**Background**

An automation company sells positioning axes to machine builders and has their drives made under contract, to sell under its own name. It needs a 200 W AC servo motor with a holding brake and an encoder. The motor stands upright with its shaft down and drives a load that must not drop when power is cut.

**Goals**

- 0.64 N m continuous and 1.91 N m peak, 3000 r/min rated.
- With its power off, the brake holds at least 1.2 N m. A 90 V DC supply that may sag to 81 V releases it.
- Feedback of 1000 pulses a turn, with index and commutation signals, on 5 V.
- The encoder can be reached without drawing the rotor.
- 10,000 h of bearing life at rated speed under full shaft loads.

**Constraints**

- 6000 motors a year.
- Amplifier: 200 V class, three phases, 2.0 A continuous, 6 A peak.
- Shaft loads: 245 N radial at the shaft's end, 98 N axial either way.
- Machine face: 70 mm H7 recess, four M5 screws on a 90 mm circle, room for an 80 mm square flange.
- Shaft end: 14 h6, its tip 30 mm from the mounting face, 5 mm key. Supply the driving half for our floating coupling disc, which is 35 mm across with an 11 mm slot and a 23 mm hole through its middle.
- The cables fit receptacles MS3102A18-12P (power, brake) and MS3102A20-29P (signals), both on one side.
- At most 185 mm behind the mounting face, 95 mm from the axis to the receptacle tips, and 3.5 kg.
- 0 to 40 °C, oil mist and splashes, no forced air. Winding temperature to IEC 60034-1, class B.
- All exposed housing metal is bonded to earth.

The maker is a small-motor firm with its own winding, machining and assembly. Its suppliers mould plastics and rubber, form and weld sheet and tube, cast, forge, extrude, stamp, press powder metal, grind, plate, paint and populate circuit boards.

---

## What the hanging load and the 185 mm ask for

Rated power is 0.64 × 314 rad/s = 201 W. The shaft load is the harder case for the bearings. Their centres lie 9 and 118.8 mm behind the mounting face, so 245 N at the shaft's end puts 245 × 148.8 / 109.8 = 332 N on the front bearing and 87 N on the rear one. Motor, brake and encoder must share the length, and most choices follow from that.

## Choices that length and heat decide

| Choice | Taken | Alternative, and why it loses |
|---|---|---|
| Winding | 12 coils, one on each tooth; ends stand out 8 mm | Distributed winding: ends of about 20 mm add 24 mm, and 168 becomes 192 mm |
| Magnets | Samarium cobalt, at least 1.03 T | Ferrite, about 0.4 T: the 40 mm stack would grow to about 100 mm |
| Brake place | Between winding and rear bearing | Behind the bearing: the code disc would overhang about 63 mm instead of 26 |
| Brake type | Springs apply it, a coil lifts it | Permanent-magnet brake: its coil must cancel a magnet within a current window, but at 81 V and 120 °C current falls to 0.9 / 1.39 = 65% |
| Frame | Finned extrusion | Casting: 1.5° of draft over 107 mm leaves 2.8 mm a side to bore away |

## Torque from a 40 mm stack

The rotor is 36 mm across in a 37.2 mm bore, a gap of 0.6 mm. Rated torque asks 0.64 / (2π × 0.018² × 0.04) = 7.9 kPa of shear at the rotor, modest for a closed motor without a fan. Eight loaf-shaped magnets sit on flats between ribs, under a glass-fibre band.

Each phase has four coils of 48 turns in series. With 40 turns, magnets at the low end of their grade would take up to 2.1 A hot and 6.3 A at peak, 5% more than the amplifier gives; with 48 they take 2.1 × 40 / 48 = 1.75 A and 5.2 A. A phase is about 22 m of 0.53 mm wire, or 1.7 Ω, so the copper loses 3 × 1.75² × 1.7 = 16 W cold. The wire is 0.58 mm over its enamel, so the turns fill 48 × 0.58² = 16 mm² of the 26 mm² that a coil's side has.

The torque constant is estimated at 0.42 N m/A. At 3000 r/min the winding then generates 0.42 × 314 / √3 = 76 V between lines. Hot resistance adds √3 × 5.2 × 2.4 = 22 V at peak; the inductance's share of the amplifier's 200 V is still to be measured.

The stack is 0.1 mm larger than its frame bore, and 0.075 mm at least. Aluminium outgrows steel by 66 × 11×10⁻⁶ = 0.0007 mm/K, so the fit stays tight for about 100 K of warming. At 160 °C the bore opens by 0.21 mm, and the stack drops in.

## Keeping 0.1 mm at the code disc

The track has 1000 lines at 15 mm radius, a pitch of 0.094 mm, and the mask stands 0.1 mm from the disc. If the front bearing located the shaft and the whole motor warmed by 80 K, the frame would outgrow the shaft by 135 × 11×10⁻⁶ × 80 = 0.12 mm and close that gap. So the rear 6201 locates the shaft. A retainer clamps its outer ring; a shoulder and a circlip hold its inner ring.

The front 6202 slides against a wave washer of 150 N, which lengths, play and heat can cut to 117 N. Pull and rotor weight take 98 + 6 = 104 N, so the washer's order must allow at most 13 N under. With catalogue ratings of 7.65 and 6.8 kN:

- Front: P = 0.56 × 332 + 1.85 × 150 = 463 N, about 25,000 h.
- Rear, pushed inward: P = 0.56 × 87 + 1.55 × 248 = 433 N, about 21,000 h.

The shaft sees 245 × 39 = 9.6 N m at the front bearing. On 15 mm that is 29 MPa, or 87 MPa if the collar's sharp step trebles it, against about 250 MPa in fatigue for C45.

## A brake that must lift when hot and hold when worn

Six springs of 21 N press the armature on a floating disc with two faces of 22.7 mean radius. At a friction of 0.35 they hold 2 × 0.35 × 126 × 0.0227 = 2.0 N m; at the compound's least, 0.25, they hold 1.43 N m. With the gap worn to 0.45 mm the springs lose 5 N, which leaves 1.37 N m.

The new gap is 0.24 mm. A cold coil of 10 W at 90 V draws 0.11 A. Hot and at 81 V, its 4900 turns give about 350 ampere-turns and an estimated 130 N across 0.45 mm, against 120 N of spring.

The brake hub's low key carries 2.0 N m / 8 mm = 250 N on 7 × 0.8 mm of flank, about 45 MPa.

## Pieces, materials and processes

At 6000 a year, dies pay for the housings and the flat parts. Bearing, seal and pilot seats are still machined.

| Pieces | Material | Process, and what it asks |
|---|---|---|
| Flange, bracket, cover, box, encoder base | aluminium A380 | die cast; drafted, with stock on machined faces |
| Frame | aluminium 6063-T6 | extruded, sawn, bored; one section throughout |
| Shaft | steel C45 | turned, seats ground |
| 80 laminations | M400-50A | stamped, ground as a stack |
| Insulators, bobbin | PBT-GF30 V0 | injection moulded; drafted |
| Rotor core, brake hub | sintered steel | pressed; straight flanks, ground bores |
| Balancing rings | brass C360 | turned |
| Brake body, spacers | 11SMnPb30 | turned |
| Armature, plate, retainer | steel DC01 | stamped; armature and plate ground |
| Friction disc | phenolic compound (bakelite) | hot pressed, faced |
| Disc hub; coupling hub | 6061-T6; stainless 303 | turned; the coupling's keyway broached |
| Gaskets | NBR | die cut |
| Brake springs | spring steel | coiled |
| Rating plate | aluminium 1050-H14 | blanked |
| Encoder board | FR4 | etched, populated |

Bearings, lip seal, magnets, receptacles, glass disc and mask, plugs, sealant and screws are bought.

## Leads, earth and splashes

Phase and brake leads run from the power receptacle through a box and a grommet in a 13 × 9 mm window. The brake's leads end in a plug inside the box, small enough to pass that window. The encoder harness is at least 110 mm long, so the cover can be held beside the motor while it is unplugged.

The earth lug and the box's feet stand on one bare seat milled in the frame. Box and cover seat metal on metal, which also sets their gaskets' squeeze from 1 to 0.8 mm. A lip seal faces outward at the shaft.

Flange and bracket sit in the frame by spigots. Bare spigots would let oil creep in, wet the brake and drop the load, so a metered bead of silicone sealant lies round the root of each. It fills the 0.5 mm chamfer at the mouth of the frame's bore. The faces outside it stay dry and meet metal on metal, for the earth bond.

## Closing it, and opening it again

The front bearing, 35 mm across, passes the 37.2 mm stator bore. The rotor can therefore go in from the rear with that bearing fitted.

1. Shrink the wound stack into the frame.
2. Build bearing and brake onto the rear bracket.
3. Lift the brake by its coil, mesh disc and hub in view, press the rear bearing home and fit the circlip.
4. Lay sealant round the roots of the flange's and the bracket's spigots. Stand the frame on the flange, pass the brake plug out, slide the rotor in, and draw up four M3 tie screws.
5. Fit box, encoder and cover, then seal and coupling hub.

For encoder service, three screws free the cover. A new disc is shimmed on the mask and timed while direct current holds the rotor. The brake is lifted for this, so the load must first be propped and the motor taken off the axis.

## Check against the brief

| Target | Verdict |
|---|---|
| 0.64 / 1.91 N m at 3000 r/min | to be tested |
| 2.0 A, 6 A peak | met by estimate, even with weak magnets: 1.67 to 1.75 A hot, and up to 1.75 × 1.91 / 0.64 = 5.2 A at peak; both to be tested |
| Brake 1.2 N m | not shown yet: 1.37 N m worn, for dry faces at a friction of 0.25, bears only 12% less spring force; the springs' tolerance and loss when hot must be worked out; oil could undo it |
| Release at 81 V | to be tested hot; estimate 130 N against 120 N; if short, the 0.45 mm wear limit must come down |
| 1000 pulses, index, commutation, 5 V | met in layout; signals to be tested |
| Encoder access | met: it sits behind the bracket |
| Shaft loads, 10,000 h | met for fatigue: about 21,000 h at the worse bearing; grease life when hot is to be worked out |
| Machine face, shaft, coupling disc, receptacles | met: 70 h7 pilot, four holes on 90 mm, 80 mm square; 14 h6, 30 mm out, 5 mm key; both receptacles on one side. Open: the hub's 11 mm tenons need a fit, so the buyer must give the slot's tolerance |
| 185 mm | met: 168 mm over the screw heads |
| 95 mm | met: 83.2 mm |
| 3.5 kg | estimate 2.7 to 3.0 kg; to be weighed |
| Class B at 40 °C | to be tested |
| Mist and splashes | to be tested, with the frame's two end joints sealed |
| Earth bond | to be tested; the signal receptacle stands on a gasket and needs toothed washers like the power one's |
| 6000 a year | 24 a day over 250 days; the processes suit it, but winding and assembly times aren't worked out |

Weak spots that stay open:

- At the widest new gap, 0.28 mm, only 0.17 mm is left for brake wear. The buyer must say how many emergency stops to expect, so that wear can be calculated.
- The flange and bracket joints on the frame rely on a bead of sealant instead of a gasket. Oil creeping in through a break in it could wet the brake and drop the load, so each bead is looked over before its joint is closed. A leak test of each closed motor, or O-rings in the spigots, must be settled before release.
- Encoder service needs a shim and a DC supply.

design.py (build123d, millimetres) builds the pieces and their assembly, and ends with product, the parts list, where each made piece names the folder of its shop programs. Its other words: bodies: what moves as one, the first standing still; joins: how the copies of a body hold; joints: a tree, each at 0 in the pose drawn; after: joints that move first; flexible: thin and springy; stops: copies that meet at the end of a range; springs: their two ends; cables: drawn only; order: each copy with the way it comes from, and how far; show: about six seconds of the product at work; stands: false if it is held, hung or bolted down; mounted: what a wall, door or bench holds; in_place: wound, tied or threaded where it sits; yearly: how many are made in a year; spec: the ratings, loads, sizes and flows of such a product; drives: what moves each axis; tools: tool points with their payload; tolerances: datums, sizes and fits that matter, by piece. Part 1 of 3:

FILE: design.py
"""200 W flange-mounted AC servo motor with holding brake and optical encoder, standing shaft down."""

import math
from functools import cache

from build123d import *


# Sizes that end in _Z run along the axis, back from the mounting face. Angles run from the receptacles' side.
SHAFT_OUT = 30
LENGTH = 164
ROTOR_ANGLE = 221

# Shop allowances
STOCK, SIDE_STOCK = 0.6, 0.5  # on the machined faces and diameters of castings
DRAFT, CORE_DRAFT, CAST_R = 1.5, 3, 1
LEAD = 0.5  # lead-in chamfers
SLIP, PRESS = 0.03, 0.04
SHRINK, HUB_PRESS = 0.1, 0.02  # the stack in the aluminium frame, still tight when hot, and the sintered brake hub on the shaft
GLUE = 0.05  # bond line
M3, M3_CLEAR, M4, M4_CLEAR = 3, 3.4, 4, 4.5
GASKET_T, GASKET_FITTED = 1, 0.8

# Front flange: 80 square with a 70 h7 pilot and four holes on a circle of 90
FLANGE_W, FLANGE_CORNER_D, FLANGE_T, FLANGE_EDGE_R = 80, 105, 7, 1.5
PILOT_D, PILOT_H = 70, 3
BOLT_CIRCLE, BOLT_HOLE = 90, 6
SPIGOT_H, SPIGOT_WALL = 3, 2.5
FLANGE_HUB_D, FLANGE_HUB_Z, FLANGE_WEB_Z, WEB_T = 41, 14.5, 7, 3
POCKET_D, POCKETS, RIB_T, POCKET_R = 65, 8, 2.5, 2.5
BOLT_CORE_D, BOLT_LAND, SIDE_LAND, FACE_RIM, RELIEF_DEPTH = 5, 11, 20, 2, 4
SEAL_D, SEAL_W, SEAL_WALL, SHAFT_HOLE = 21, 3, 1, 16.5  # lip seal 15 x 21 x 3, pressed in from the front with its lip outward
# The preload of 150 N changes by 54 N a mm. Lengths, bearing play and heat add 0.6 to its room at most, which leaves 117 N against 98 N of rated pull and 6 N of rotor.
WAVE_D, WAVE_BORE, WAVE_H, WAVE_T, WAVE_TURNS = 34.5, 28, 2.5, 0.35, 3
FRONT_BEARING = (15, 35, 11)  # 6202
REAR_BEARING = (12, 32, 10)  # 6201
BALL_D, LAND_DEPTH, SHIELD_GAP = 5, 6.4, 0.3
SEAL_Z = SEAL_W - PILOT_H
WAVE_Z = SEAL_Z + SEAL_WALL
FRONT_BEARING_Z = WAVE_Z + WAVE_H

# Frame
FRAME_Z, BRACKET_Z = 10, 117
FRAME_L = BRACKET_Z - FRAME_Z
FRAME_W, FRAME_D = 80, 75
FINS, FIN_PITCH, FIN_T, FIN_R = 7, 7.5, 2, 0.8
SIDE_W = (FINS - 1) * FIN_PITCH + FIN_T
TIE_R, TIE_ANGLE, TIE_BOSS_DROP = 40, 27.5, 1
TIE_CLEAR = 3.6  # ISO 273 coarse
EXTRUDED_BORE, FRONT_BORE, REAR_BORE = 64, 65, 67
LEAD_HOLE_L, LEAD_HOLE_W, LEAD_HOLE_Z = 13, 9, 72  # the brake's plug passes it beside the phase leads
BOX_SEAT_W, BOX_SEAT_R, BOX_SEAT_DEPTH = 40.4, 3.2, 0.3  # milled into the pad and masked from paint: bare metal under the earth lug and the box's feet
EARTH_AT, SOCKET_SCREW_AT, SEAT_THREAD = (-10, 56), (9, 55.5), 5.5  # as (y, z)
BOX_THREAD = 6.5

# Rear bracket, from its seat on the frame
RING_D, RING_T = 80, 8
EAR_W, EAR_T, EAR_R, EAR_INSET, NOTCH_D = 13, 3, 2.5, 0.2, 7
BRACKET_TOP, BRAKE_SEAT, BRAKE_PILOT = 11, -3, 1.5
BRACKET_HUB_D, SHOULDER_D, RIM_BORE, BOSS_D, BRACKET_WEB = 39, 27, 59, 6.5, 4
SEAT_LAND_D, TIE_LAND = 70, 9
HUB_SCREW_R, BASE_SCREW_ANGLE, RETAINER_ANGLE = 20, 0, 60
RETAINER_D, RETAINER_BORE, RETAINER_T = 48, 27, 2
NIP = 0.2  # the rear bearing stands so far out of its seat, and the retainer clamps it
BEARING_SHOULDER = BRAKE_SEAT + REAR_BEARING[2] - NIP
REAR_BEARING_Z = BRACKET_Z + BRAKE_SEAT - NIP

# Encoder cover, from its mouth
COVER_Z = BRACKET_Z + RING_T + GASKET_FITTED
COVER_H = LENGTH - COVER_Z
COVER_D, COVER_DRAFT, COVER_EDGE_R, COVER_BLEND = 68, 0.8, 1, 12
CORNER_X, CORNER_Y, CORNER_R = 30.5, 21.5, 2.5  # square corners on the side away from the receptacle
COVER_WALL, MOUTH_D = 3, 64
MOUTH_DEPTH = BRACKET_TOP - RING_T - GASKET_FITTED  # the cover seats on the bracket's rim, which sets the gasket's squeeze
COVER_SCREW_R, COVER_SCREW_ANGLE = 28, 90
PAD_W, PAD_Y, PAD_Z, PAD_TOP_Z, PAD_R, PAD_TOP_R = 40, 34.5, 129.5, 162, 1.2, 2.5
LEG_X, LEG_Y, LEG_W = 18.5, 31.5, 3
PLATE_W, PLATE_H, PLATE_T, PLATE_R, PLATE_Z = 35, 25, 0.5, 1, 146
COVER_GASKET_W = 2.6

# Receptacles of MIL-C-5015: flange, hole spacing, thread, rear barrel and pin rings as (radius, count)
RECEPTACLE_X, RECEPTACLE_T, BARREL_L, THREAD_PITCH = 61, 3.2, 19, 25.4 / 18
POWER_Z, SIGNAL_Z = 61.5, 145
POWER = dict(flange=35, holes=27, thread=28.6, rear=26, rings=[(6.5, 5), (0, 1)])  # MS3102A18-12P, 1 1/8-18 UNEF
SIGNAL = dict(flange=38, holes=29.4, thread=31.75, rear=29, rings=[(9.8, 11), (4.9, 5), (0, 1)])  # MS3102A20-29P, 1 1/4-18 UNEF
THREADS, THREAD_START, THREAD_DEPTH = 8, 4.8, 0.8
SHELL_WALL, SOCKET_DEPTH, REAR_L, PIN_D, PIN_L, CUP_D, CUP_L = 2.3, 14, 5, 1.6, 8, 2.4, 3
SEAT_X = RECEPTACLE_X - GASKET_FITTED
BOSS_W, GASKET_W = 39, 39
TUNNEL_W, TUNNEL_BOSS_R, SIGNAL_THREAD = 32, 3, 7
BOX_X = FRAME_W / 2 - BOX_SEAT_DEPTH
BOX_W, BOX_H, BOX_EDGE_R = 39, SEAT_X - BOX_X, 1.5
BOX_WALL, BOX_CORNER = 3, 15.5
BOX_RECESS_D = 47  # the corners outside it stand on the frame's bare seat: they earth the box and set the gasket's squeeze

# Stator: 12 slots, four coils of 48 turns of 0.53 wire in series to a phase; with the rotor's 8 poles they give 0.42 N m/A
STATOR_D, STATOR_BORE, STATOR_Z, SHEETS, SHEET_T, SLOTS = 66, 37.2, 23, 80, 0.5, 12
STACK_L = SHEETS * SHEET_T
TOOTH_W, TOOTH_TIP, TOOTH_ROOT, SLOT_MOUTH, SLOT_R = 5, 20.2, 29, 2, 0.5
PEG_R, PEG_HOLE, PEG_D, PEG_L = 30.5, 2, 1.8, 2
LINER_T, LINER_OUT = 0.25, 2.5  # 2.75 of creepage from winding to core
WEDGE_W, WEDGE_T = 4.8, 0.5  # its stem parts the two phases of a slot
INSULATOR_D, INSULATOR_WALL, INSULATOR_H, CAP_T, CHEEK_W, CHEEK_H, CHEEK_T = 63.8, 1.7, 7.5, 3.5, 7.6, 6.5, 1.2
LEDGE_R = 29.5  # the insulators' ledges hold the liners lengthwise
CAP_R = CAP_T - LINER_OUT
COIL_IN, COIL_OUT, COIL_GAP = 21.3, 28.4, 0.3

# Rotor: 8 loaf-shaped magnets, each on a flat between two ribs. Their width and crown keep cogging under 2% of the rated torque, peak to peak.
ROTOR_D, POLES, BAND_T, BALANCE_T = 36, 8, 0.3, 3
MAGNET_W, MAGNET_CROWN, MAGNET_CHAMFER, CORE_FLATS, RIB_H = 10.6, 10, 0.5, 28, 0.6
MAGNET_D = ROTOR_D - 2 * BAND_T
BALANCE_D = MAGNET_D - 2 * GLUE
BALANCE_Z, ROTOR_L = STATOR_Z - BALANCE_T, STACK_L + 2 * BALANCE_T

# Brake: six springs of 21 N on two faces of 22.7 mean radius hold 2 N m at a friction of 0.35, and 1.4 N m at the least, 0.25.
# Spacer, armature and disc keep the new gap between 0.2 and 0.28. At 120 C and 81 V the coil lifts the armature across 0.45.
BRAKE_D, BRAKE_L, BRAKE_BORE, BRAKE_R = 65, 28, 17, 28
GROOVE_IN, GROOVE_OUT, GROOVE_DEPTH = 31, 49, 21.5
RECESS_D, RECESS_DEPTH, HEAD_POCKET_D, HEAD_POCKET_DEPTH, REGISTER_D, REGISTER_L = 49, 2.6, 7, 5, 63, 9
MOUNT_ANGLE, SPACER_ANGLE, WIRE_ANGLE = 30, 90, 15
MOUNT_CBORE_D, MOUNT_CBORE_DEPTH, BRAKE_THREAD = 5.8, 3.5, 7.5
WIRE_R, WIRE_SLOT_W, WIRE_SLOT_DEPTH, WIRE_ENTRY, WIRE_BEND, WIRE_WAY_D, ARMATURE_NOTCH_W = 29, 4, 10, 8, 4.5, 2.6, 5
SPRINGS, SPRING_D, SPRING_WIRE, SPRING_COILS, SPRING_FREE, SPRING_FITTED, SPRING_POCKET = 6, 4.6, 0.7, 10, 16.1, 11, 5
BRAKE_GAP, ARMATURE_T, BRAKE_PLATE_T, BRAKE_PLATE_BORE = 0.24, 3.3, 2.3, 35
DISC_D, DISC_T, FRICTION_BORE, DISC_RELIEF, DISC_COLLAR_D = 49.5, 3.5, 41, 0.4, 32.5
SPACER_D, GUIDE_W = 5.5, 5.8
SPLINES, SPLINE_ROOT, SPLINE_TIP, SPLINE_PLAY, SPLINE_DRAFT, KEYWAY_PLAY = 14, 24, 27, 0.16, 1.4, 0.06
# Hub and disc have pointed teeth, which meet 14 before home, and so before the rear bearing reaches its press seat.
BRAKE_HUB_Z, BRAKE_HUB_L, TOOTH_NOSE = 67.5, 14, 2
BOBBIN_L, BOBBIN_WALL, BOBBIN_PLAY, POTTING_SINK = 20.5, 1, 0.3, 0.4
BRAKE_Z = BRACKET_Z + BRAKE_SEAT - BRAKE_L
SPACER_L = BRAKE_GAP + ARMATURE_T + DISC_T
ARMATURE_Z = BRAKE_Z - BRAKE_GAP - ARMATURE_T
DISC_Z = ARMATURE_Z - DISC_T
BRAKE_PLATE_Z = DISC_Z - BRAKE_PLATE_T
DISC_COLLAR_L = DISC_Z - BRAKE_HUB_Z

# Encoder, from the top of the bracket
BASE_Z = BRACKET_Z + BRACKET_TOP
BASE_D, BASE_BORE, BASE_T, BASE_SPIGOT = 52, 16, 2.5, 2
POST_R, POST_ANGLE, POST_D, POST_THREAD = 22, 60, 6, 7.5
# The light passes mask and disc in turn. The mask lies in a pocket of the base, and the base is piloted in the bore that carries the rear bearing.
TRACK_R, TRACK_ANGLE, TOWER_W, TOWER_R, TOWER_SLOT = 15, 90, 11, 1.5, 3.6
LED_D, LED_RIM, LED_H, LED_LEGS, LED_PITCH, LED_GAP = 4.7, 5.4, 5.8, 4, 2.54, 0.3  # TO-46
CODE_D, CODE_T, CODE_Z = 36, 1, 144.5
MASK_W, MASK_T, MASK_R, MASK_GAP, MASK_SINK = 8, 1, 1.2, 0.1, 0.5
DETECTOR_L, DETECTOR_W, DETECTOR_H, DETECTOR_GAP = 7, 9, 2.9, 0.6
DISC_HUB_D, DISC_HUB_L, DISC_FLANGE_D, DISC_FLANGE_T, DISC_PILOT_D, DISC_PILOT_H = 16, 11, 18, 2, 12, 1.5
SET_SCREW_DROP, SET_SCREW_ANGLES = 6.5, (240, 330)
BOARD_D, BOARD_T, BOARD_HOLE = 52, 1.6, 3.2
MASK_Z = CODE_Z - MASK_GAP - MASK_T
MASK_SEAT = MASK_Z - BASE_Z
TOWER_H, LED_SEAT = MASK_SEAT + MASK_SINK, MASK_SEAT - LED_GAP - LED_H
BOARD_Z = CODE_Z + CODE_T + DETECTOR_GAP + DETECTOR_H
SOCKET_X, SOCKET_L, SOCKET_W, SOCKET_H, SOCKET_WALL, PLUG_L, PLUG_OUT = 23, 9.6, 17.9, 5, 0.6, 8, 2.5  # JST PHD, 2 x 8
WAYS, WAY_PITCH = 8, 2
LED_PAD_Y, LED_PAD_PITCH = 23, 3.6

# Shaft: 14 h6 end with a DIN 6885 keyseat; each step is (diameter, where it ends)
SHAFT_D, KEY_W, KEYSEAT_DEPTH, KEYWAY_DEPTH = 14, 5, 3, 2.3
KEYSEAT_Z, KEYSEAT_L, KEY_L = -6, 22, 14
KEYSEAT_W = KEY_W - 0.02  # P9, a tight seat
COLLAR_D, CORE_BORE, BRAKE_HUB_BORE, DISC_HUB_BORE, RELIEF, BRAKE_KEY_L = 21, 18, 16, 8, 0.6, 12
LOW_KEY_H, LOW_KEYSEAT_DEPTH, LOW_KEYWAY_DEPTH, LOW_KEY_CHAMFER, KEYWAY_R = 3, 1.9, 1.2, 0.3, 0.4  # DIN 6885-3, the low key for the brake hub's thin wall
CLIP_T, CLIP_GROOVE_W = 1, 1.1  # DIN 471
BEARING_CLIP = (11.5, 15.6)  # groove and outside diameters
BEARING_CLIP_Z = REAR_BEARING_Z + REAR_BEARING[2]
SHAFT_STEPS = [
    (SHAFT_D, -PILOT_H - 2),
    (FRONT_BEARING[0], FRONT_BEARING_Z + FRONT_BEARING[2]),
    (COLLAR_D, BALANCE_Z),
    (CORE_BORE + PRESS, BRAKE_HUB_Z),
    (BRAKE_HUB_BORE + HUB_PRESS, BRAKE_HUB_Z + BRAKE_HUB_L),
    (BRAKE_HUB_BORE - RELIEF, REAR_BEARING_Z),
    (REAR_BEARING[0], BEARING_CLIP_Z),
    (REAR_BEARING[0] - 2 * SLIP, BEARING_CLIP_Z + 4),
    (DISC_HUB_BORE - SLIP, CODE_Z + CODE_T),
]
SHAFT_CHAMFER, CENTRE_DEPTH = 0.3, 2.5

# Oldham coupling hub, from the end of its body
HUB_D, HUB_L, HUB_Z, HUB_CHAMFER = 35, 15, -20, 0.3
TENON_W, TENON_H, TENON_BORE, SLIT_W = 11, 5.5, 23, 1
CLAMP_X, CLAMP_HEIGHT, CLAMP_SEAT, CLAMP_CBORE = 13, 7, 6, 7.5
HUB_KEYWAY_W = KEY_W + 0.2  # the slit runs through it, and the jaws close by 0.1 at most before they grip the shaft

# Small bought parts
GROMMET_WALL, GROMMET_RIM, GROMMET_RIM_T, GROMMET_L, GROMMET_FIT = 0.8, 0.7, 1, 6.4, 0.3
BRAKE_SOCKET_L, BRAKE_SOCKET_W, BRAKE_SOCKET_H, BRAKE_SOCKET_Z, SOCKET_EAR_D, SOCKET_EAR_T = 10, 7, 5.4, 62.5, 6.5, 1.5
BRAKE_PLUG_L, BRAKE_PLUG_OUT = 8, 3.5
LUG_D, LUG_T, LUG_L = 6, 0.5, 8
LOCK_WASHER_T = 0.8
TOOTHED_D, TOOTHED_BORE, TOOTHED_T = 6, 3.2, 0.4  # DIN 6797 A
SEAL_WASHER_D, SEAL_WASHER_BORE, SEAL_WASHER_T = 7.5, 3.6, 1


def polar(r, angle):
    return r * math.cos(math.radians(angle)), r * math.sin(math.radians(angle))


def lean(height, angle):
    return height * math.tan(math.radians(angle))


def circle_of(r, count, first=0):
    return [polar(r, first + k * 360 / count) for k in range(count)]


def square_of(spacing):
    return [(i * spacing / 2, j * spacing / 2) for i, j in ((1, 1), (-1, 1), (-1, -1), (1, -1))]


def half_section(corners):
    """Half a section through the axis, from corners (r, z) or (r, z, blend radius)."""
    with BuildSketch(Plane.XZ) as section:
        Polygon(*[c[:2] for c in corners], align=None)
        for r, z, radius in (c for c in corners if len(c) == 3):
            fillet(section.vertices().sort_by_distance((r, z, 0))[0], radius)
    return section.sketch


def annulus(outside, bore):
    with BuildSketch() as ring:
        Circle(outside / 2)
        Circle(bore / 2, mode=Mode.SUBTRACT)
    return ring.sketch


def flared(width, length, angle):
    """A strip from y = 0 along +y, whose sides lean out by the angle."""
    with BuildSketch() as strip:
        Polygon((-width / 2, 0), (width / 2, 0), (width / 2 + lean(length, angle), length), (-width / 2 - lean(length, angle), length), align=None)
    return strip.sketch


def drafted(outline, height, angle):
    """The outline drawn up from z = 0, leaning in by the angle."""
    with BuildPart() as prism:
        extrude(outline, amount=height)
        draft([f for f in prism.faces() if abs(f.normal_at().Z) < 0.5], Plane.XY, angle)
    return prism.part


def pocket_core(outline, depth=RELIEF_DEPTH + STOCK, radius=STOCK):
    """The die's steel for a pocket in a casting, drafted and rounded at its floor."""
    with BuildPart() as core:
        add(drafted(outline, depth, CORE_DRAFT))
        fillet(core.edges().group_by(Axis.Z)[-1], radius)
    return core.part


def rims(part, diameter, *heights):
    """Round edges of that diameter about the axis, at those heights."""
    return [e for e in part.edges().filter_by(GeomType.CIRCLE) if abs(2 * e.radius - diameter) < 1e-3 and any(abs(e.center().Z - z) < 1e-3 for z in heights)]


UP = (Align.CENTER, Align.CENTER, Align.MIN)
DOWN = (Align.CENTER, Align.CENTER, Align.MAX)
OUT = (Align.MIN, Align.CENTER)


# Housing


@cache
def flange_casting():
    front, back, hub = -PILOT_H - STOCK, FRAME_Z + STOCK, FLANGE_HUB_Z + STOCK
    spigot_top, web_top = back + SPIGOT_H, FLANGE_WEB_Z + WEB_T
    spigot, groove = FRONT_BORE / 2 + SIDE_STOCK, FRONT_BORE / 2 - SPIGOT_WALL
    bore, seal, hole = (d / 2 - SIDE_STOCK for d in (FRONT_BEARING[1], SEAL_D, SHAFT_HOLE))
    with BuildSketch() as bay:
        with Locations((SIDE_W / 2, SIDE_W / 2)):
            Rectangle(FLANGE_W / 3, FLANGE_W / 3, align=Align.MIN)
        Circle(FRAME_D / 2, mode=Mode.SUBTRACT)
        fillet(bay.vertices(), CAST_R)
    with BuildSketch() as pocket:
        Polygon((0, 0), polar(POCKET_D, -180 / POCKETS), polar(POCKET_D, 180 / POCKETS), align=None)
        offset(amount=-RIB_T / 2, kind=Kind.INTERSECTION)
        add(annulus(POCKET_D, FLANGE_HUB_D), mode=Mode.INTERSECT)
        fillet(pocket.vertices(), POCKET_R)
    with BuildSketch() as reliefs:
        Rectangle(FLANGE_W - 2 * FACE_RIM, FLANGE_W - 2 * FACE_RIM)
        Circle(PILOT_D / 2 + FACE_RIM, mode=Mode.SUBTRACT)
        with PolarLocations(0, 2, 0, 180):
            Rectangle(2 * FLANGE_W, SIDE_LAND, mode=Mode.SUBTRACT)
            Rectangle(2 * FLANGE_W, BOLT_LAND, rotation=45, mode=Mode.SUBTRACT)
        fillet(reliefs.vertices(), CAST_R)
    with BuildPart() as casting:
        with BuildSketch(Plane.XY.offset(-STOCK)) as plate:
            Rectangle(FLANGE_W, FLANGE_W)
            Circle(FLANGE_CORNER_D / 2, mode=Mode.INTERSECT)
            fillet(plate.vertices(), FLANGE_EDGE_R)
        extrude(amount=back + STOCK, taper=DRAFT)
        with PolarLocations(0, 4), Locations(Location((0, 0, back), (180, 0, 0))):
            add(pocket_core(bay.face(), back - FLANGE_T), mode=Mode.SUBTRACT)
        Cylinder(groove + 1, 4 * back, mode=Mode.SUBTRACT)
        revolve(half_section([
            (seal, front), (PILOT_D / 2 + SIDE_STOCK, front),
            (PILOT_D / 2 + SIDE_STOCK + lean(PILOT_H, CORE_DRAFT), -STOCK, STOCK), (PILOT_D / 2 + FACE_RIM - 0.2, -STOCK),
            (PILOT_D / 2 + FACE_RIM - 0.2, back), (spigot + lean(SPIGOT_H, CORE_DRAFT), back, STOCK),
            (spigot, spigot_top), (groove, spigot_top), (groove - lean(spigot_top - web_top, CORE_DRAFT), web_top, CAST_R),
            (FLANGE_HUB_D / 2 + lean(hub - web_top, CORE_DRAFT), web_top, CAST_R), (FLANGE_HUB_D / 2, hub), (bore, hub),
            (bore - lean(hub - WAVE_Z, CORE_DRAFT), WAVE_Z + STOCK, CAST_R), (hole, WAVE_Z + STOCK),
            (hole - lean(SEAL_WALL + 2 * STOCK, CORE_DRAFT), SEAL_Z - STOCK), (seal - lean(SEAL_W, CORE_DRAFT), SEAL_Z - STOCK, STOCK),
        ]), axis=Axis.Z)
        with PolarLocations(0, POCKETS), Locations((0, 0, front)):
            add(pocket_core(pocket.face(), FLANGE_WEB_Z - front, CAST_R), mode=Mode.SUBTRACT)
        with Locations((0, 0, -STOCK)):
            add([pocket_core(face) for face in reliefs.faces()], mode=Mode.SUBTRACT)
        with Locations((0, 0, -STOCK)), PolarLocations(BOLT_CIRCLE / 2, 4, 45):
            Cone(BOLT_CORE_D / 2 - lean(FLANGE_T + STOCK, CORE_DRAFT), BOLT_CORE_D / 2, FLANGE_T + STOCK, align=UP, mode=Mode.SUBTRACT)
    return casting.part


# Turned faces of the flange as (r, z): the mounting side, the frame's side, the bearing's seat and the seal's
FLANGE_FRONT = [(PILOT_D / 2 - LEAD, -PILOT_H), (PILOT_D / 2, -PILOT_H + LEAD), (PILOT_D / 2, 0)]
FLANGE_BACK = [((FRONT_BORE - SLIP) / 2 - LEAD, FRAME_Z + SPIGOT_H), ((FRONT_BORE - SLIP) / 2, FRAME_Z + SPIGOT_H - LEAD), ((FRONT_BORE - SLIP) / 2, FRAME_Z)]
FLANGE_BORE = [(FRONT_BEARING[1] / 2 + LEAD, FLANGE_HUB_Z), (FRONT_BEARING[1] / 2, FLANGE_HUB_Z - LEAD), (FRONT_BEARING[1] / 2, WAVE_Z), (SHAFT_HOLE / 2, WAVE_Z)]
FLANGE_SEAL = [(SEAL_D / 2 + LEAD, -PILOT_H), (SEAL_D / 2, -PILOT_H + LEAD), (SEAL_D / 2, SEAL_Z), (SHAFT_HOLE / 2, SEAL_Z)]


def make_front_flange():
    between = FLANGE_HUB_D / 2 + 3
    with BuildPart() as flange:
        add(flange_casting())
        revolve(half_section([*FLANGE_FRONT, (FLANGE_CORNER_D, 0), (FLANGE_CORNER_D, FRAME_Z), *FLANGE_BACK[::-1],
                              (between, FRAME_Z + SPIGOT_H), (between, FLANGE_HUB_Z), *FLANGE_BORE, *FLANGE_SEAL[::-1]]), axis=Axis.Z, mode=Mode.INTERSECT)
        with PolarLocations(BOLT_CIRCLE / 2, 4, 45):
            Hole(BOLT_HOLE / 2)
        with PolarLocations(TIE_R, 4, TIE_ANGLE):
            Hole(M3 / 2)
    return flange.part


@cache
def frame_section():
    """The extruded section: fins on three sides, a pad on the fourth, and a way for each tie screw."""
    with BuildSketch() as section:
        Circle(FRAME_D / 2)
        with PolarLocations(0, 3, 90, 270), GridLocations(0, FIN_PITCH, 1, FINS):
            Rectangle(FRAME_W / 2, FIN_T, align=OUT)
        with PolarLocations(0, 3, 90, 270), Locations((0, (SIDE_W - FIN_T - FIN_PITCH) / 2)):
            Rectangle(FRAME_W / 2 - TIE_BOSS_DROP, FIN_PITCH, align=OUT)
        Rectangle(FRAME_W / 2, SIDE_W, align=OUT)
        reach = lambda v: max(abs(v.X), abs(v.Y))
        shallow = [v for v in section.vertices() if abs(reach(v) - FRAME_W / 2 + TIE_BOSS_DROP) < 1e-3]
        tips = [v for v in section.vertices() if abs(reach(v) - FRAME_W / 2) < 1e-3]
        roots = [v for v in section.vertices() if abs(math.hypot(v.X, v.Y) - FRAME_D / 2) < 1e-3 and 1e-3 < min(abs(v.X), abs(v.Y)) and v not in shallow]
        fillet(tips + roots, FIN_R)
        Circle(EXTRUDED_BORE / 2, mode=Mode.SUBTRACT)
        with PolarLocations(TIE_R, 4, TIE_ANGLE):
            Circle(TIE_CLEAR / 2, mode=Mode.SUBTRACT)
    return section.sketch


# The frame's bore as (r, z), from the rear: brake room, stator seat, shoulder and front register
STACK_FRONT, STACK_BACK = STATOR_Z - FRAME_Z, STATOR_Z + STACK_L - FRAME_Z
FRAME_BORE = [
    (REAR_BORE / 2 + LEAD, FRAME_L), (REAR_BORE / 2, FRAME_L - LEAD), (REAR_BORE / 2, STACK_BACK + 3), (STATOR_D / 2, STACK_BACK + 1),
    (STATOR_D / 2, STACK_FRONT), (FRONT_BORE / 2, STACK_FRONT), (FRONT_BORE / 2, LEAD), (FRONT_BORE / 2 + LEAD, 0),
]
BOX_SCREWS = [(y, POWER_Z + z) for y, z in square_of(POWER["holes"])]


def make_frame():
    seat = Plane.YZ.offset(BOX_X)
    with BuildPart() as frame:
        extrude(frame_section(), amount=FRAME_L)
        revolve(half_section([*FRAME_BORE, (0, 0), (0, FRAME_L)]), axis=Axis.Z, mode=Mode.SUBTRACT)
        with BuildSketch(seat), Locations((0, POWER_Z - FRAME_Z)):
            RectangleRounded(BOX_SEAT_W, BOX_SEAT_W, BOX_SEAT_R)
        extrude(amount=BOX_H, mode=Mode.SUBTRACT)
        with BuildSketch(seat), Locations((0, LEAD_HOLE_Z - FRAME_Z)):
            SlotOverall(LEAD_HOLE_L, LEAD_HOLE_W)
        extrude(amount=-FRAME_W / 4, mode=Mode.SUBTRACT)
        with Locations(seat):
            with Locations(*[(y, z - FRAME_Z) for y, z in BOX_SCREWS]):
                Cylinder(M3 / 2, BOX_THREAD, align=DOWN, mode=Mode.SUBTRACT)
            with Locations(*[(y, z - FRAME_Z) for y, z in (EARTH_AT, SOCKET_SCREW_AT)]):
                Cylinder(M3 / 2, SEAT_THREAD, align=DOWN, mode=Mode.SUBTRACT)
    return frame.part


BRACKET_TAPS = [*circle_of(HUB_SCREW_R, 3, BASE_SCREW_ANGLE), *circle_of(HUB_SCREW_R, 3, RETAINER_ANGLE),
                *circle_of(BRAKE_R, 3, MOUNT_ANGLE), *circle_of(COVER_SCREW_R, 3, COVER_SCREW_ANGLE)]


@cache
def bracket_casting():
    seat, nose, top, ring = BRAKE_SEAT - STOCK, BRAKE_SEAT - BRAKE_PILOT - STOCK, BRACKET_TOP + STOCK, RING_T + STOCK
    floor, shoulder = BRAKE_SEAT + BRACKET_WEB, BEARING_SHOULDER - STOCK
    bore, hole, recess = (d / 2 - SIDE_STOCK for d in (REAR_BEARING[1], SHOULDER_D, REGISTER_D))
    rim, spigot, slope = MOUTH_D / 2 + SIDE_STOCK, REAR_BORE / 2 + SIDE_STOCK, lean(top - floor, CORE_DRAFT)
    with BuildSketch() as ear:
        with Locations((FRAME_W / 2 - EAR_INSET, SIDE_W / 2)):
            RectangleRounded(EAR_W, SIDE_W / 2 + EAR_R, EAR_R, align=Align.MAX)
        Circle(FRAME_D / 2, mode=Mode.SUBTRACT)
    with BuildSketch() as reliefs:
        add(annulus(FRAME_D, SEAT_LAND_D))
        with PolarLocations(0, 2, TIE_ANGLE, 180):
            Rectangle(2 * RING_D, TIE_LAND, mode=Mode.SUBTRACT)
        fillet(reliefs.vertices(), CAST_R)
    with BuildPart() as casting:
        revolve(half_section([
            (bore, seat), (bore - lean(shoulder - seat, CORE_DRAFT), shoulder, CAST_R), (hole, shoulder), (hole - lean(top - shoulder, CORE_DRAFT), top),
            (BRACKET_HUB_D / 2, top), (BRACKET_HUB_D / 2 + slope, floor), (RIM_BORE / 2 - slope, floor), (RIM_BORE / 2, top),
            (rim, top), (rim + lean(top - ring, CORE_DRAFT), ring, STOCK), (RING_D / 2 - lean(ring + STOCK, DRAFT), ring), (RING_D / 2, -STOCK),
            (spigot + lean(-STOCK - nose, CORE_DRAFT), -STOCK, STOCK), (spigot, nose), (recess, nose), (recess - lean(BRAKE_PILOT, CORE_DRAFT), seat),
        ]), axis=Axis.Z)
        with Locations(*[(x, y, floor) for x, y in BRACKET_TAPS]):
            Cone(BOSS_D / 2 + slope, BOSS_D / 2, top - floor, align=UP)
        fillet(casting.faces().filter_by(Plane.XY).filter_by(lambda f: abs(f.center().Z - floor) < 1e-3).edges(), CAST_R)
        with PolarLocations(0, 4), Locations((0, 0, -STOCK)):
            add(drafted(ear.face(), EAR_T + STOCK, DRAFT))
        with Locations((0, 0, -STOCK)):
            add([pocket_core(face) for face in reliefs.faces()], mode=Mode.SUBTRACT)
        with Locations((0, 0, EAR_T)), PolarLocations(TIE_R, 4, TIE_ANGLE):
            Cone(NOTCH_D / 2, NOTCH_D / 2 + lean(ring - EAR_T, CORE_DRAFT), ring - EAR_T, align=UP, mode=Mode.SUBTRACT)
    return casting.part


# Turned faces of the bracket as (r, z): the frame's side, the bore from the brake's recess on, and the cover's side
BRACKET_NOSE = BRAKE_SEAT - BRAKE_PILOT
BRACKET_FRONT = [((REAR_BORE - SLIP) / 2 - LEAD, BRACKET_NOSE), ((REAR_BORE - SLIP) / 2, BRACKET_NOSE + LEAD), ((REAR_BORE - SLIP) / 2, 0)]
BRACKET_BORE = [
    (REGISTER_D / 2 + SHAFT_CHAMFER, BRACKET_NOSE), (REGISTER_D / 2, BRACKET_NOSE + SHAFT_CHAMFER), (REGISTER_D / 2, BRAKE_SEAT),
    (REAR_BEARING[1] / 2 + LEAD, BRAKE_SEAT), (REAR_BEARING[1] / 2, BRAKE_SEAT + LEAD), (REAR_BEARING[1] / 2, BEARING_SHOULDER),
    (SHOULDER_D / 2, BEARING_SHOULDER), (SHOULDER_D / 2, BRACKET_TOP),
]
BRACKET_BACK = [(MOUTH_D / 2 - SLIP - LEAD, BRACKET_TOP), (MOUTH_D / 2 - SLIP, BRACKET_TOP - LEAD), (MOUTH_D / 2 - SLIP, RING_T),
                (RING_D / 2 - 2 * LEAD, RING_T), (RING_D / 2, RING_T - 2 * LEAD)]


def make_rear_bracket():
    with BuildPart() as bracket:
        add(bracket_casting())
        revolve(half_section([*BRACKET_FRONT, (RING_D, 0), (RING_D, RING_T - 2 * LEAD), *BRACKET_BACK[::-1], *BRACKET_BORE[::-1]]), axis=Axis.Z, mode=Mode.INTERSECT)
        with Locations(*BRACKET_TAPS):
            Hole(M3 / 2)
        with PolarLocations(TIE_R, 4, TIE_ANGLE):
            Hole(TIE_CLEAR / 2)
    return bracket.part


@cache
def cover_room():
    inside, ceiling = COVER_D / 2 - COVER_WALL, COVER_H - COVER_WALL
    with BuildPart() as room:
        revolve(half_section([(0, -STOCK), (inside, -STOCK), (inside - lean(ceiling + STOCK, DRAFT), ceiling, CAST_R), (0, ceiling)]), axis=Axis.Z)
    return room.part


@cache
def cover_tunnel():
    """The way from the encoder receptacle into the cover."""
    with BuildSketch() as mouth:
        Rectangle(TUNNEL_W, TUNNEL_W)
        with Locations(*square_of(SIGNAL["holes"])):
            Circle(TUNNEL_BOSS_R, mode=Mode.SUBTRACT)
        fillet(mouth.vertices(), 2 * CAST_R)
    with BuildPart() as tunnel:
        with Locations(Location((SEAT_X + STOCK, 0, SIGNAL_Z - COVER_Z), (0, -90, 0))):
            add(drafted(mouth.face(), SEAT_X - COVER_D / 3, DRAFT))
    return tunnel.part


@cache
def cover_casting():
    pad_foot, pad_top = PAD_Z - COVER_Z, PAD_TOP_Z - COVER_Z
    with BuildSketch() as plan:
        Circle(COVER_D / 2)
        Rectangle(SEAT_X + COVER_BLEND, BOSS_W, align=OUT)
        fillet([v for v in plan.vertices() if 0 < v.X < SEAT_X], COVER_BLEND)
        with Locations((-CORNER_X / 2, 0)):
            RectangleRounded(CORNER_X, 2 * CORNER_Y, CORNER_R)
        fillet([v for v in plan.vertices() if v.X < 0 and abs(v.Y) > 1 and abs(math.hypot(v.X, v.Y) - COVER_D / 2) < 1e-3], CAST_R)
    with BuildPart() as pad:
        with BuildSketch(Plane.XY.offset(pad_foot - 1)):
            with Locations((0, -PAD_Y)):
                add(flared(PAD_W, PAD_Y / 2, CORE_DRAFT))
        extrude(amount=COVER_H)
        with BuildSketch(Plane.YZ):
            Polygon((-PAD_Y, pad_foot), (0, pad_foot - lean(PAD_Y, CORE_DRAFT)), (0, pad_top + lean(PAD_Y, DRAFT)), (-PAD_Y, pad_top), align=None)
        extrude(amount=PAD_W, both=True, mode=Mode.INTERSECT)
        fillet([e for e in pad.faces().sort_by(Axis.Z)[-1].edges() if abs(e.center().X) > 1], PAD_TOP_R)
        fillet(pad.faces().sort_by(Axis.Y)[0].edges(), PAD_R)
    with BuildPart() as casting:
        with Locations((0, 0, -STOCK)):
            add(drafted(plan.face(), COVER_H + STOCK, COVER_DRAFT))
        split(bisect_by=Plane.YZ.offset(SEAT_X + STOCK), keep=Keep.BOTTOM)
        fillet([e for e in casting.edges().group_by(Axis.Z)[-1] if e.center().X < SEAT_X], COVER_EDGE_R)
        add(pad.part)
        with BuildSketch(Plane.XY.offset(-STOCK)) as legs:
            with Locations((-LEG_X, -LEG_Y), (LEG_X, -LEG_Y)):
                add(flared(LEG_W, 3 * LEG_W, CORE_DRAFT))
            fillet(legs.vertices().group_by(Axis.Y)[0], PAD_R)
        extrude(amount=pad_foot + STOCK + 1)
        add(cover_room(), mode=Mode.SUBTRACT)
        add(cover_tunnel(), mode=Mode.SUBTRACT)
        with Locations((0, 0, COVER_H)), PolarLocations(COVER_SCREW_R, 3, COVER_SCREW_ANGLE):
            Cone(M3_CLEAR / 2, M3_CLEAR / 2 + lean(2 * COVER_WALL, DRAFT), 2 * COVER_WALL, align=DOWN, mode=Mode.SUBTRACT)
    return casting.part


def make_encoder_cover():
    seat = Plane.YZ.offset(SEAT_X)
    with BuildPart() as cover:
        add(cover_casting())
        split(bisect_by=Plane.XY, keep=Keep.TOP)
        split(bisect_by=seat, keep=Keep.BOTTOM)
        revolve(half_section([(0, 0), (MOUTH_D / 2 + SHAFT_CHAMFER, 0), (MOUTH_D / 2, SHAFT_CHAMFER), (MOUTH_D / 2, MOUTH_DEPTH), (0, MOUTH_DEPTH)]), axis=Axis.Z, mode=Mode.SUBTRACT)
        with Locations(seat), Locations((0, SIGNAL_Z - COVER_Z)), Locations(*square_of(SIGNAL["holes"])):
            Cylinder(M3 / 2, SIGNAL_THREAD, align=DOWN, mode=Mode.SUBTRACT)
    return cover.part


def octagon(width, corner):
    with BuildSketch() as outline:
        Rectangle(width, width)
        Rectangle(2 * corner, 2 * corner, rotation=45, mode=Mode.INTERSECT)
        fillet(outline.vertices(), 3 * CAST_R)
    return outline.face()


@cache
def box_hollows():
    """The room, the receptacle's opening and the four screw ways, all drawn from the open side."""
    height, ceiling = BOX_H + 2 * STOCK, BOX_H - BOX_WALL
    with BuildPart() as hollows:
        with Locations((0, 0, -STOCK)):
            add(drafted(octagon(BOX_W - 2 * BOX_WALL, BOX_CORNER), ceiling + STOCK, DRAFT + 0.5))
        fillet(hollows.edges().group_by(Axis.Z)[-1], CAST_R)
        with Locations((0, 0, BOX_H + STOCK)):
            Cone(POWER["rear"] / 2 + LEAD + lean(2 * BOX_WALL, CORE_DRAFT), POWER["rear"] / 2 + LEAD, 2 * BOX_WALL, align=DOWN)
            with Locations(*square_of(POWER["holes"])):
                Cone(M3_CLEAR / 2 + lean(height, DRAFT), M3_CLEAR / 2, height, align=DOWN)
    return hollows.part


@cache
def box_casting():
    with BuildPart() as casting:
        with BuildSketch(Plane.XY.offset(-STOCK)):
            RectangleRounded(BOX_W, BOX_W, BOX_EDGE_R)
        extrude(amount=BOX_H + 2 * STOCK, taper=1)
        add(box_hollows(), mode=Mode.SUBTRACT)
    return casting.part


def make_connector_box():
    with BuildPart() as box:
        add(box_casting())
        split(bisect_by=Plane.XY, keep=Keep.TOP)
        split(bisect_by=Plane.XY.offset(BOX_H), keep=Keep.BOTTOM)
        Cylinder(BOX_RECESS_D / 2, GASKET_FITTED, align=UP, mode=Mode.SUBTRACT)
    return box.part


def square_gasket(opening, holes, across_corners=2 * GASKET_W):
    with BuildPart() as gasket:
        with BuildSketch():
            RectangleRounded(GASKET_W, GASKET_W, BOX_EDGE_R)
            Circle(across_corners / 2, mode=Mode.INTERSECT)
            add(opening, mode=Mode.SUBTRACT)
            with Locations(*square_of(holes)):
                Circle(M3_CLEAR / 2, mode=Mode.SUBTRACT)
        extrude(amount=GASKET_T / 2, both=True)
    return gasket.part


def make_box_gasket():
    return square_gasket(octagon(BOX_W - 2 * BOX_WALL - 0.5, BOX_CORNER - 1.3), POWER["holes"], BOX_RECESS_D - 2 * LEAD)


def make_power_gasket():
    return square_gasket(Circle(POWER["rear"] / 2 + LEAD), POWER["holes"])


def make_signal_gasket():
    return square_gasket(Circle(SIGNAL["rear"] / 2 + LEAD), SIGNAL["holes"])


def make_cover_gasket():
    with BuildPart() as gasket:
        extrude(annulus(MOUTH_D + 2 * COVER_GASKET_W, MOUTH_D), amount=GASKET_T / 2, both=True)
    return gasket.part


def make_rating_plate():
    with BuildPart() as plate:
        with BuildSketch():
            RectangleRounded(PLATE_W, PLATE_H, PLATE_R)
        extrude(amount=PLATE_T)
    return plate.part


def make_bearing_retainer():
    with BuildPart() as retainer:
        extrude(annulus(RETAINER_D, RETAINER_BORE), amount=RETAINER_T)
        with PolarLocations(HUB_SCREW_R, 3):
            Hole(M3_CLEAR / 2)
    return retainer.part


# Stator

HALF_SLOT = 180 / SLOTS


def off_tooth(along, across, side):
    """A point given along and across a tooth, as seen from the slot on that side of it."""
    c, s = polar(1, HALF_SLOT)
    return along * c + across * s, side * (along * s - across * c)


def slot_outline(inset=0.0):
    """The winding room of the slot that lies along +x."""
    tip, root, flank = TOOTH_TIP + inset, TOOTH_ROOT - inset, TOOTH_W / 2 + inset
    c, _ = polar(1, HALF_SLOT)
    with BuildSketch() as slot:
        Polygon((tip / c, 0), off_tooth(tip, flank, -1), off_tooth(root, flank, -1), (root / c, 0), off_tooth(root, flank, 1), off_tooth(tip, flank, 1), align=None)
        fillet([v for v in slot.vertices() if abs(v.Y) > 1e-3], SLOT_R - inset)
    return slot.sketch


def slot_punch():
    with BuildSketch() as punch:
        add(slot_outline())
        with Locations((STATOR_BORE / 2 - 1, 0)):
            Rectangle(TOOTH_W, SLOT_MOUTH, align=OUT)
    return punch.sketch


def make_lamination():
    with BuildPart() as lamination:
        with BuildSketch():
            add(annulus(STATOR_D + SHRINK, STATOR_BORE))
            with PolarLocations(0, SLOTS, HALF_SLOT):
                add(slot_punch(), mode=Mode.SUBTRACT)
            with PolarLocations(PEG_R, 3):
                Circle(PEG_HOLE / 2, mode=Mode.SUBTRACT)
        extrude(amount=SHEET_T)
    return lamination.part


def make_slot_liner():
    with BuildPart() as liner:
        with BuildSketch():
            add(slot_outline())
            add(slot_outline(LINER_T), mode=Mode.SUBTRACT)
            Rectangle(TOOTH_TIP + TOOTH_W, SLOT_MOUTH, align=OUT, mode=Mode.SUBTRACT)
        extrude(amount=STACK_L + 2 * LINER_OUT)
    return liner.part


def make_slot_wedge():
    """A strip folded to a T: the head shuts the slot's mouth, and the stem lies between the slot's two coils."""
    c, s = polar(1, HALF_SLOT)
    nose, droop = (TOOTH_TIP + LINER_T) / c, WEDGE_W / 2 * s / c
    with BuildPart() as wedge:
        with BuildSketch():
            Polygon((nose, 0), (nose - droop, -WEDGE_W / 2), (nose - droop + WEDGE_T, -WEDGE_W / 2), (nose + WEDGE_T, 0),
                    (nose - droop + WEDGE_T, WEDGE_W / 2), (nose - droop, WEDGE_W / 2), align=None)
            with Locations((nose, 0)):
                Rectangle(LEDGE_R - 2 * GLUE - nose, WEDGE_T, align=OUT)
        extrude(amount=STACK_L + 2 * LINER_OUT)
    return wedge.part


INSULATOR_BORE = INSULATOR_D - 2 * INSULATOR_WALL


@cache
def make_insulator():
    outer, inner = INSULATOR_D / 2, INSULATOR_BORE / 2
    with BuildPart() as cap:
        with BuildSketch(Plane.YZ.offset(TOOTH_TIP - CHEEK_T / 2)) as bar:
            Rectangle(TOOTH_W, CAP_T, align=(Align.CENTER, Align.MIN))
            fillet(bar.vertices().group_by(Axis.Y)[-1], CAP_R)
        extrude(amount=inner + CHEEK_T - TOOTH_TIP)
        with BuildSketch(Plane.XY.offset(LINER_OUT)) as cheek:
            with Locations((TOOTH_TIP - CHEEK_T / 2, 0)):
                Rectangle(CHEEK_T, CHEEK_W)
        extrude(cheek.sketch, amount=CHEEK_H - LINER_OUT, taper=1)
        extrude(cheek.sketch, amount=-LINER_OUT)
    with BuildPart() as insulator:
        revolve(half_section([
            (inner, 0), (outer, 0), (outer - lean(INSULATOR_H, 1), INSULATOR_H), (LEDGE_R + lean(INSULATOR_H - LINER_OUT, 1), INSULATOR_H),
            (LEDGE_R, LINER_OUT), (inner - lean(LINER_OUT, 1), LINER_OUT),
        ]), axis=Axis.Z)
        with PolarLocations(0, SLOTS):
            add(cap.part)
        with PolarLocations(PEG_R, 3):
            Cone(PEG_D / 2 - lean(PEG_L, CORE_DRAFT), PEG_D / 2, PEG_L, align=DOWN)
    return insulator.part


def coil_build(along):
    """How thick the winding lies at that distance from the axis."""
    return lean(along, HALF_SLOT) - COIL_GAP - TOOTH_W / 2 - LINER_T


def make_coil():
    """The turns are drawn as one solid"""
    wide, long, corner = TOOTH_W + 2 * LINER_T, STACK_L + 2 * CAP_T, CAP_R
    with BuildPart() as coil:
        for along in (COIL_IN, COIL_OUT):
            build = coil_build(along)
            with BuildSketch(Plane.YZ.offset(along)):
                RectangleRounded(wide + 2 * build, long + 2 * build, corner + build)
        loft(ruled=True)
        with BuildSketch(Plane.YZ):
            RectangleRounded(wide, long, corner)
        extrude(amount=STATOR_D, mode=Mode.SUBTRACT)
    return coil.part


# Rotor


def shaft_profile():
    """(r, z) from the output end to the encoder end; each step is chamfered on the side that its part comes from."""
    points, steps, start, c = [], SHAFT_STEPS, -SHAFT_OUT, SHAFT_CHAMFER
    for k, (d, end) in enumerate(steps):
        before, after = steps[k - 1][0] if k else 0, steps[k + 1][0] if k + 1 < len(steps) else 0
        lead_in, lead_out = (LEAD if not other else c if d - other > 1.5 else (d - other) / 2 for other in (before, after))
        run_in, run_out = (3 * size if other and d - other < 1.5 else size for size, other in ((lead_in, before), (lead_out, after)))
        points += [(d / 2 - lead_in, start), (d / 2, start + run_in)] if d > before else [(d / 2, start)]
        points += [(d / 2, end - run_out), (d / 2 - lead_out, end)] if d > after else [(d / 2, end)]
        start = end
    return [p for p, q in zip(points, [(0, 0), *points]) if math.dist(p, q) > 1e-6]


# Keyseats as (diameter, middle, length, depth)
KEYSEATS = [(SHAFT_D, KEYSEAT_Z - KEYSEAT_L / 2, KEYSEAT_L, KEYSEAT_DEPTH), (BRAKE_HUB_BORE, BRAKE_HUB_Z + BRAKE_HUB_L / 2, BRAKE_KEY_L, LOW_KEYSEAT_DEPTH)]


def make_shaft():
    profile, front, back, centre = shaft_profile(), -SHAFT_OUT, SHAFT_STEPS[-1][1], lean(CENTRE_DEPTH, 30)
    with BuildPart() as shaft:
        revolve(half_section([(0, front + CENTRE_DEPTH), (centre, front), *profile, (centre, back), (0, back - CENTRE_DEPTH)]), axis=Axis.Z)
        with BuildSketch(Plane.XY.offset(BEARING_CLIP_Z)):
            add(annulus(COLLAR_D, BEARING_CLIP[0]))
        extrude(amount=CLIP_GROOVE_W, mode=Mode.SUBTRACT)
        for d, middle, length, depth in KEYSEATS:
            with BuildSketch(Plane.YZ.offset(d / 2 - depth)):
                with Locations((0, middle)):
                    SlotOverall(length, KEYSEAT_W, rotation=90)
            extrude(amount=KEY_W, mode=Mode.SUBTRACT)
    return shaft.part


def core_outline():
    """Eight flats; the flanks of the ribs between them meet the magnets' chamfers."""
    flat, half = CORE_FLATS / 2, MAGNET_W / 2 - MAGNET_CHAMFER + lean(GLUE, 22.5)
    seat = [(flat + RIB_H, -half - RIB_H), (flat, -half), (flat, half), (flat + RIB_H, half + RIB_H)]
    with BuildSketch() as outline:
        Polygon(*[Vector(corner).rotate(Axis.Z, k * 360 / POLES) for k in range(POLES) for corner in seat], align=None)
    return outline.sketch


def core_bore(diameter=CORE_BORE):
    """Half the bore's section, with a lead-in at each end that ends in a land for the punch."""
    r, land, mouth = diameter / 2, CORE_BORE / 2 + 0.2, CORE_BORE / 2 + 0.2 + SHAFT_CHAMFER
    return half_section([(0, 0), (mouth, 0), (land, SHAFT_CHAMFER), (r, SHAFT_CHAMFER), (r, STACK_L - SHAFT_CHAMFER), (land, STACK_L - SHAFT_CHAMFER), (mouth, STACK_L), (0, STACK_L)])


def make_rotor_core():
    with BuildPart() as core:
        extrude(core_outline(), amount=STACK_L)
        revolve(core_bore(), axis=Axis.Z, mode=Mode.SUBTRACT)
    return core.part


def make_balancing_ring():
    with BuildPart() as ring:
        extrude(annulus(BALANCE_D, CORE_BORE), amount=BALANCE_T)
        chamfer(rims(ring, CORE_BORE, 0, BALANCE_T), LEAD)
    return ring.part


def make_magnet():
    with BuildPart() as magnet:
        with BuildSketch() as loaf:
            with Locations((CORE_FLATS / 2 + GLUE, 0)):
                Rectangle(MAGNET_CROWN, MAGNET_W, align=OUT)
            chamfer(loaf.vertices().group_by(Axis.X)[0], MAGNET_CHAMFER)
            with Locations((MAGNET_D / 2 - MAGNET_CROWN, 0)):
                Circle(MAGNET_CROWN, mode=Mode.INTERSECT)
        extrude(amount=STACK_L)
    return magnet.part


def tube(outside, bore, length):
    with BuildPart() as plain:
        extrude(annulus(outside, bore), amount=length)
    return plain.part


def make_rotor_band():
    return tube(ROTOR_D, MAGNET_D, ROTOR_L - 2)


def make_coupling_hub():
    with BuildPart() as hub:
        with BuildSketch(Plane.XY.offset(-TENON_H)):
            add(annulus(HUB_D, SHAFT_D))
        extrude(amount=TENON_H + HUB_L)
        chamfer(rims(hub, HUB_D, -TENON_H, HUB_L), HUB_CHAMFER)
        chamfer(rims(hub, SHAFT_D, HUB_L), LEAD)
        Cylinder(TENON_BORE / 2, TENON_H, align=DOWN, mode=Mode.SUBTRACT)
        with PolarLocations(TENON_W / 2, 2):
            Box(HUB_D, HUB_D, TENON_H, align=(Align.MIN, Align.CENTER, Align.MAX), mode=Mode.SUBTRACT)
        with BuildSketch(Plane.XY.offset(-TENON_H)):
            Rectangle(SHAFT_D / 2 + KEYWAY_DEPTH, HUB_KEYWAY_W, align=OUT)
            Rectangle(HUB_D, SLIT_W, align=OUT)
        extrude(amount=TENON_H + HUB_L, mode=Mode.SUBTRACT)
        with Locations(Plane.XZ), Locations((CLAMP_X, CLAMP_HEIGHT)):
            Cylinder(M4 / 2, HUB_D, mode=Mode.SUBTRACT)
            Cylinder(M4_CLEAR / 2, HUB_D, align=UP, mode=Mode.SUBTRACT)
            with Locations((0, 0, CLAMP_SEAT)):
                Cylinder(CLAMP_CBORE / 2, HUB_D, align=UP, mode=Mode.SUBTRACT)
    return hub.part


# Brake


# The brake body's outside as (r, z) from the pole face: it steps down to the register that sits in the bracket
BRAKE_OUTSIDE = [(BRAKE_D / 2 - LEAD, 0), (BRAKE_D / 2, LEAD), (BRAKE_D / 2, BRAKE_L - REGISTER_L - 2)]

BRAKE_REGISTER = [((REGISTER_D - SLIP) / 2, BRAKE_L - REGISTER_L), ((REGISTER_D - SLIP) / 2, BRAKE_L - LEAD), ((REGISTER_D - SLIP) / 2 - LEAD, BRAKE_L)]


def wire_slot():
    """From the coil's groove outward; it stays shut at its end, and so keeps the resin in."""
    with BuildSketch() as slot:
        with PolarLocations(WIRE_R - WIRE_SLOT_W, 1, WIRE_ANGLE):
            SlotCenterToCenter(2 * WIRE_SLOT_W, WIRE_SLOT_W)
    return slot.sketch


def make_brake_body():
    with BuildPart() as body:
        revolve(half_section([(BRAKE_BORE / 2, 0), *BRAKE_OUTSIDE, *BRAKE_REGISTER, (BRAKE_BORE / 2, BRAKE_L)]), axis=Axis.Z)
        with Locations((0, 0, BRAKE_L)):
            Cylinder(RECESS_D / 2, RECESS_DEPTH, align=DOWN, mode=Mode.SUBTRACT)
            with PolarLocations(HUB_SCREW_R, 3, RETAINER_ANGLE):
                Cylinder(HEAD_POCKET_D / 2, HEAD_POCKET_DEPTH, align=DOWN, mode=Mode.SUBTRACT)
        extrude(annulus(GROOVE_OUT, GROOVE_IN), amount=GROOVE_DEPTH, mode=Mode.SUBTRACT)
        extrude(wire_slot(), amount=WIRE_SLOT_DEPTH, mode=Mode.SUBTRACT)
        with PolarLocations(BRAKE_R, SPRINGS):
            Cylinder(SPRING_POCKET / 2, SPRING_FITTED - BRAKE_GAP, align=UP, mode=Mode.SUBTRACT)
        with PolarLocations(BRAKE_R, 3, MOUNT_ANGLE):
            Hole(M3_CLEAR / 2)
            Cylinder(MOUNT_CBORE_D / 2, MOUNT_CBORE_DEPTH, align=UP, mode=Mode.SUBTRACT)
        with PolarLocations(BRAKE_R, 3, SPACER_ANGLE):
            Cylinder(M3 / 2, BRAKE_THREAD, align=UP, mode=Mode.SUBTRACT)
    return body.part


BOBBIN_BORE, BOBBIN_D = GROOVE_IN + BOBBIN_PLAY, GROOVE_OUT - BOBBIN_PLAY
BOBBIN_CORE = BOBBIN_BORE + 2 * BOBBIN_WALL + 0.2
CHEEK_LEAN = lean((BOBBIN_D - BOBBIN_CORE) / 2, 1)


def make_brake_bobbin():
    bore, core, rim = BOBBIN_BORE / 2, BOBBIN_CORE / 2, BOBBIN_D / 2
    with BuildPart() as bobbin:
        revolve(half_section([
            (bore + lean(BOBBIN_L, 0.6), 0), (rim, 0), (rim, BOBBIN_WALL), (core, BOBBIN_WALL + CHEEK_LEAN, 0.3),
            (core, BOBBIN_L - BOBBIN_WALL - CHEEK_LEAN, 0.3), (rim, BOBBIN_L - BOBBIN_WALL), (rim, BOBBIN_L), (bore, BOBBIN_L),
        ]), axis=Axis.Z)
    return bobbin.part


BRAKE_COIL_D = BOBBIN_D - 1.2


def make_brake_coil():
    with BuildPart() as coil:
        extrude(annulus(BRAKE_COIL_D, BOBBIN_CORE), amount=BOBBIN_L - 2 * (BOBBIN_WALL + CHEEK_LEAN))
        fillet(coil.edges().filter_by(GeomType.CIRCLE), 0.4)
    return coil.part


def make_coil_potting():
    """Resin round the winding and over the bobbin. It also fills the slot, where it holds the leads and their splices."""
    inner, outer, rim, wound = GROOVE_IN / 2, GROOVE_OUT / 2, BOBBIN_D / 2, BRAKE_COIL_D / 2
    face, cheek = GROOVE_DEPTH - BOBBIN_L, BOBBIN_WALL + CHEEK_LEAN
    with BuildSketch() as tongue:
        add(wire_slot())
        Circle(outer - GLUE, mode=Mode.SUBTRACT)
    with BuildSketch(Plane.XZ.rotated((0, 0, WIRE_ANGLE))) as leads:
        with Locations((0, WIRE_ENTRY)):
            Rectangle(2 * WIRE_R, 2 * WIRE_ENTRY, align=(Align.CENTER, Align.MAX))
        fillet(leads.vertices().group_by(Axis.Y)[-1], WIRE_BEND)
        offset(amount=WIRE_WAY_D / 3)
        offset(amount=-2 * WIRE_WAY_D / 3, mode=Mode.SUBTRACT)
        Rectangle(2 * WIRE_R, 4 * WIRE_ENTRY, align=OUT, mode=Mode.INTERSECT)
    with BuildPart() as potting:
        revolve(half_section([(inner, POTTING_SINK), (outer, POTTING_SINK), (outer, GROOVE_DEPTH - cheek), (wound, GROOVE_DEPTH - cheek),
                              (wound, face + cheek), (rim, face + cheek), (rim, face), (inner, face)]), axis=Axis.Z)
        extrude(tongue.sketch.moved(Location((0, 0, POTTING_SINK))), amount=WIRE_SLOT_DEPTH - POTTING_SINK)
        extrude(leads.sketch, amount=WIRE_WAY_D / 2, both=True, mode=Mode.SUBTRACT)
    return potting.part


def make_brake_spring():
    return tube(SPRING_D, SPRING_D - 2 * SPRING_WIRE, SPRING_FITTED)


def notched_disc(notches):
    """The outline of armature and plate; each notch is (angle, radius of its centre, width)."""
    with BuildSketch() as disc:
        Circle(BRAKE_D / 2)
        for angle, r, width in notches:
            with PolarLocations(r + BRAKE_R / 2, 1, angle):
                SlotCenterToCenter(BRAKE_R, width, mode=Mode.SUBTRACT)
        fillet([v for v in disc.vertices() if math.hypot(v.X, v.Y) > BRAKE_D / 2 - 1e-3 and abs(v.Y) > 1e-3], 1.8)
    return disc.sketch


GUIDE_NOTCHES = [(SPACER_ANGLE + 120 * k, BRAKE_R, GUIDE_W) for k in range(3)]


def make_armature():
    with BuildPart() as armature:
        extrude(notched_disc([(WIRE_ANGLE, WIRE_R, ARMATURE_NOTCH_W), *GUIDE_NOTCHES]), amount=ARMATURE_T)
        Hole(BRAKE_BORE / 2)
    return armature.part


def make_brake_plate():
    with BuildPart() as plate:
        extrude(notched_disc([(WIRE_ANGLE, WIRE_R, WIRE_SLOT_W)]), amount=BRAKE_PLATE_T)
        Hole(BRAKE_PLATE_BORE / 2)
        with PolarLocations(BRAKE_R, 3, SPACER_ANGLE):
            Hole(M3_CLEAR / 2)
    return plate.part


def make_brake_spacer():
    return tube(SPACER_D, M3_CLEAR, SPACER_L)


# Half a tooth of the hub as shares of the pitch, at root and tip: in full, at its point, and at the mouth of the disc, whose own teeth are pointed
FULL_TOOTH, POINTED_TOOTH, OPEN_TOOTH = (0.31, 0.17), (0.12, 0.05), (0.455, 0.4)


def serration(play=0.0, shares=FULL_TOOTH, corner=0.6, z=0.0):
    """The hub's outline; with play, that of the disc's bore."""
    pitch, root, tip, (foot, top) = 360 / SPLINES, SPLINE_ROOT / 2 + play, SPLINE_TIP / 2 + play, shares
    with BuildSketch(Plane.XY.offset(z)) as outline:
        Polygon(*[polar(r, pitch * (k + share)) for k in range(SPLINES) for r, share in ((root, -foot), (tip, -top), (tip, top), (root, foot))], align=None)
        fillet(outline.vertices(), corner)
    return outline.sketch


@cache
def disc_bore():
    """It widens toward the mouth, for draft and as a funnel for the hub."""
    throat = TOOTH_NOSE - DISC_COLLAR_L
    play = SPLINE_PLAY + lean(DISC_T - throat, SPLINE_DRAFT)
    with BuildPart() as bore:
        loft([serration(play + LEAD, OPEN_TOOTH, 0.25, -DISC_COLLAR_L), serration(play, z=throat), serration(SPLINE_PLAY, z=DISC_T)], ruled=True)
    return bore.part
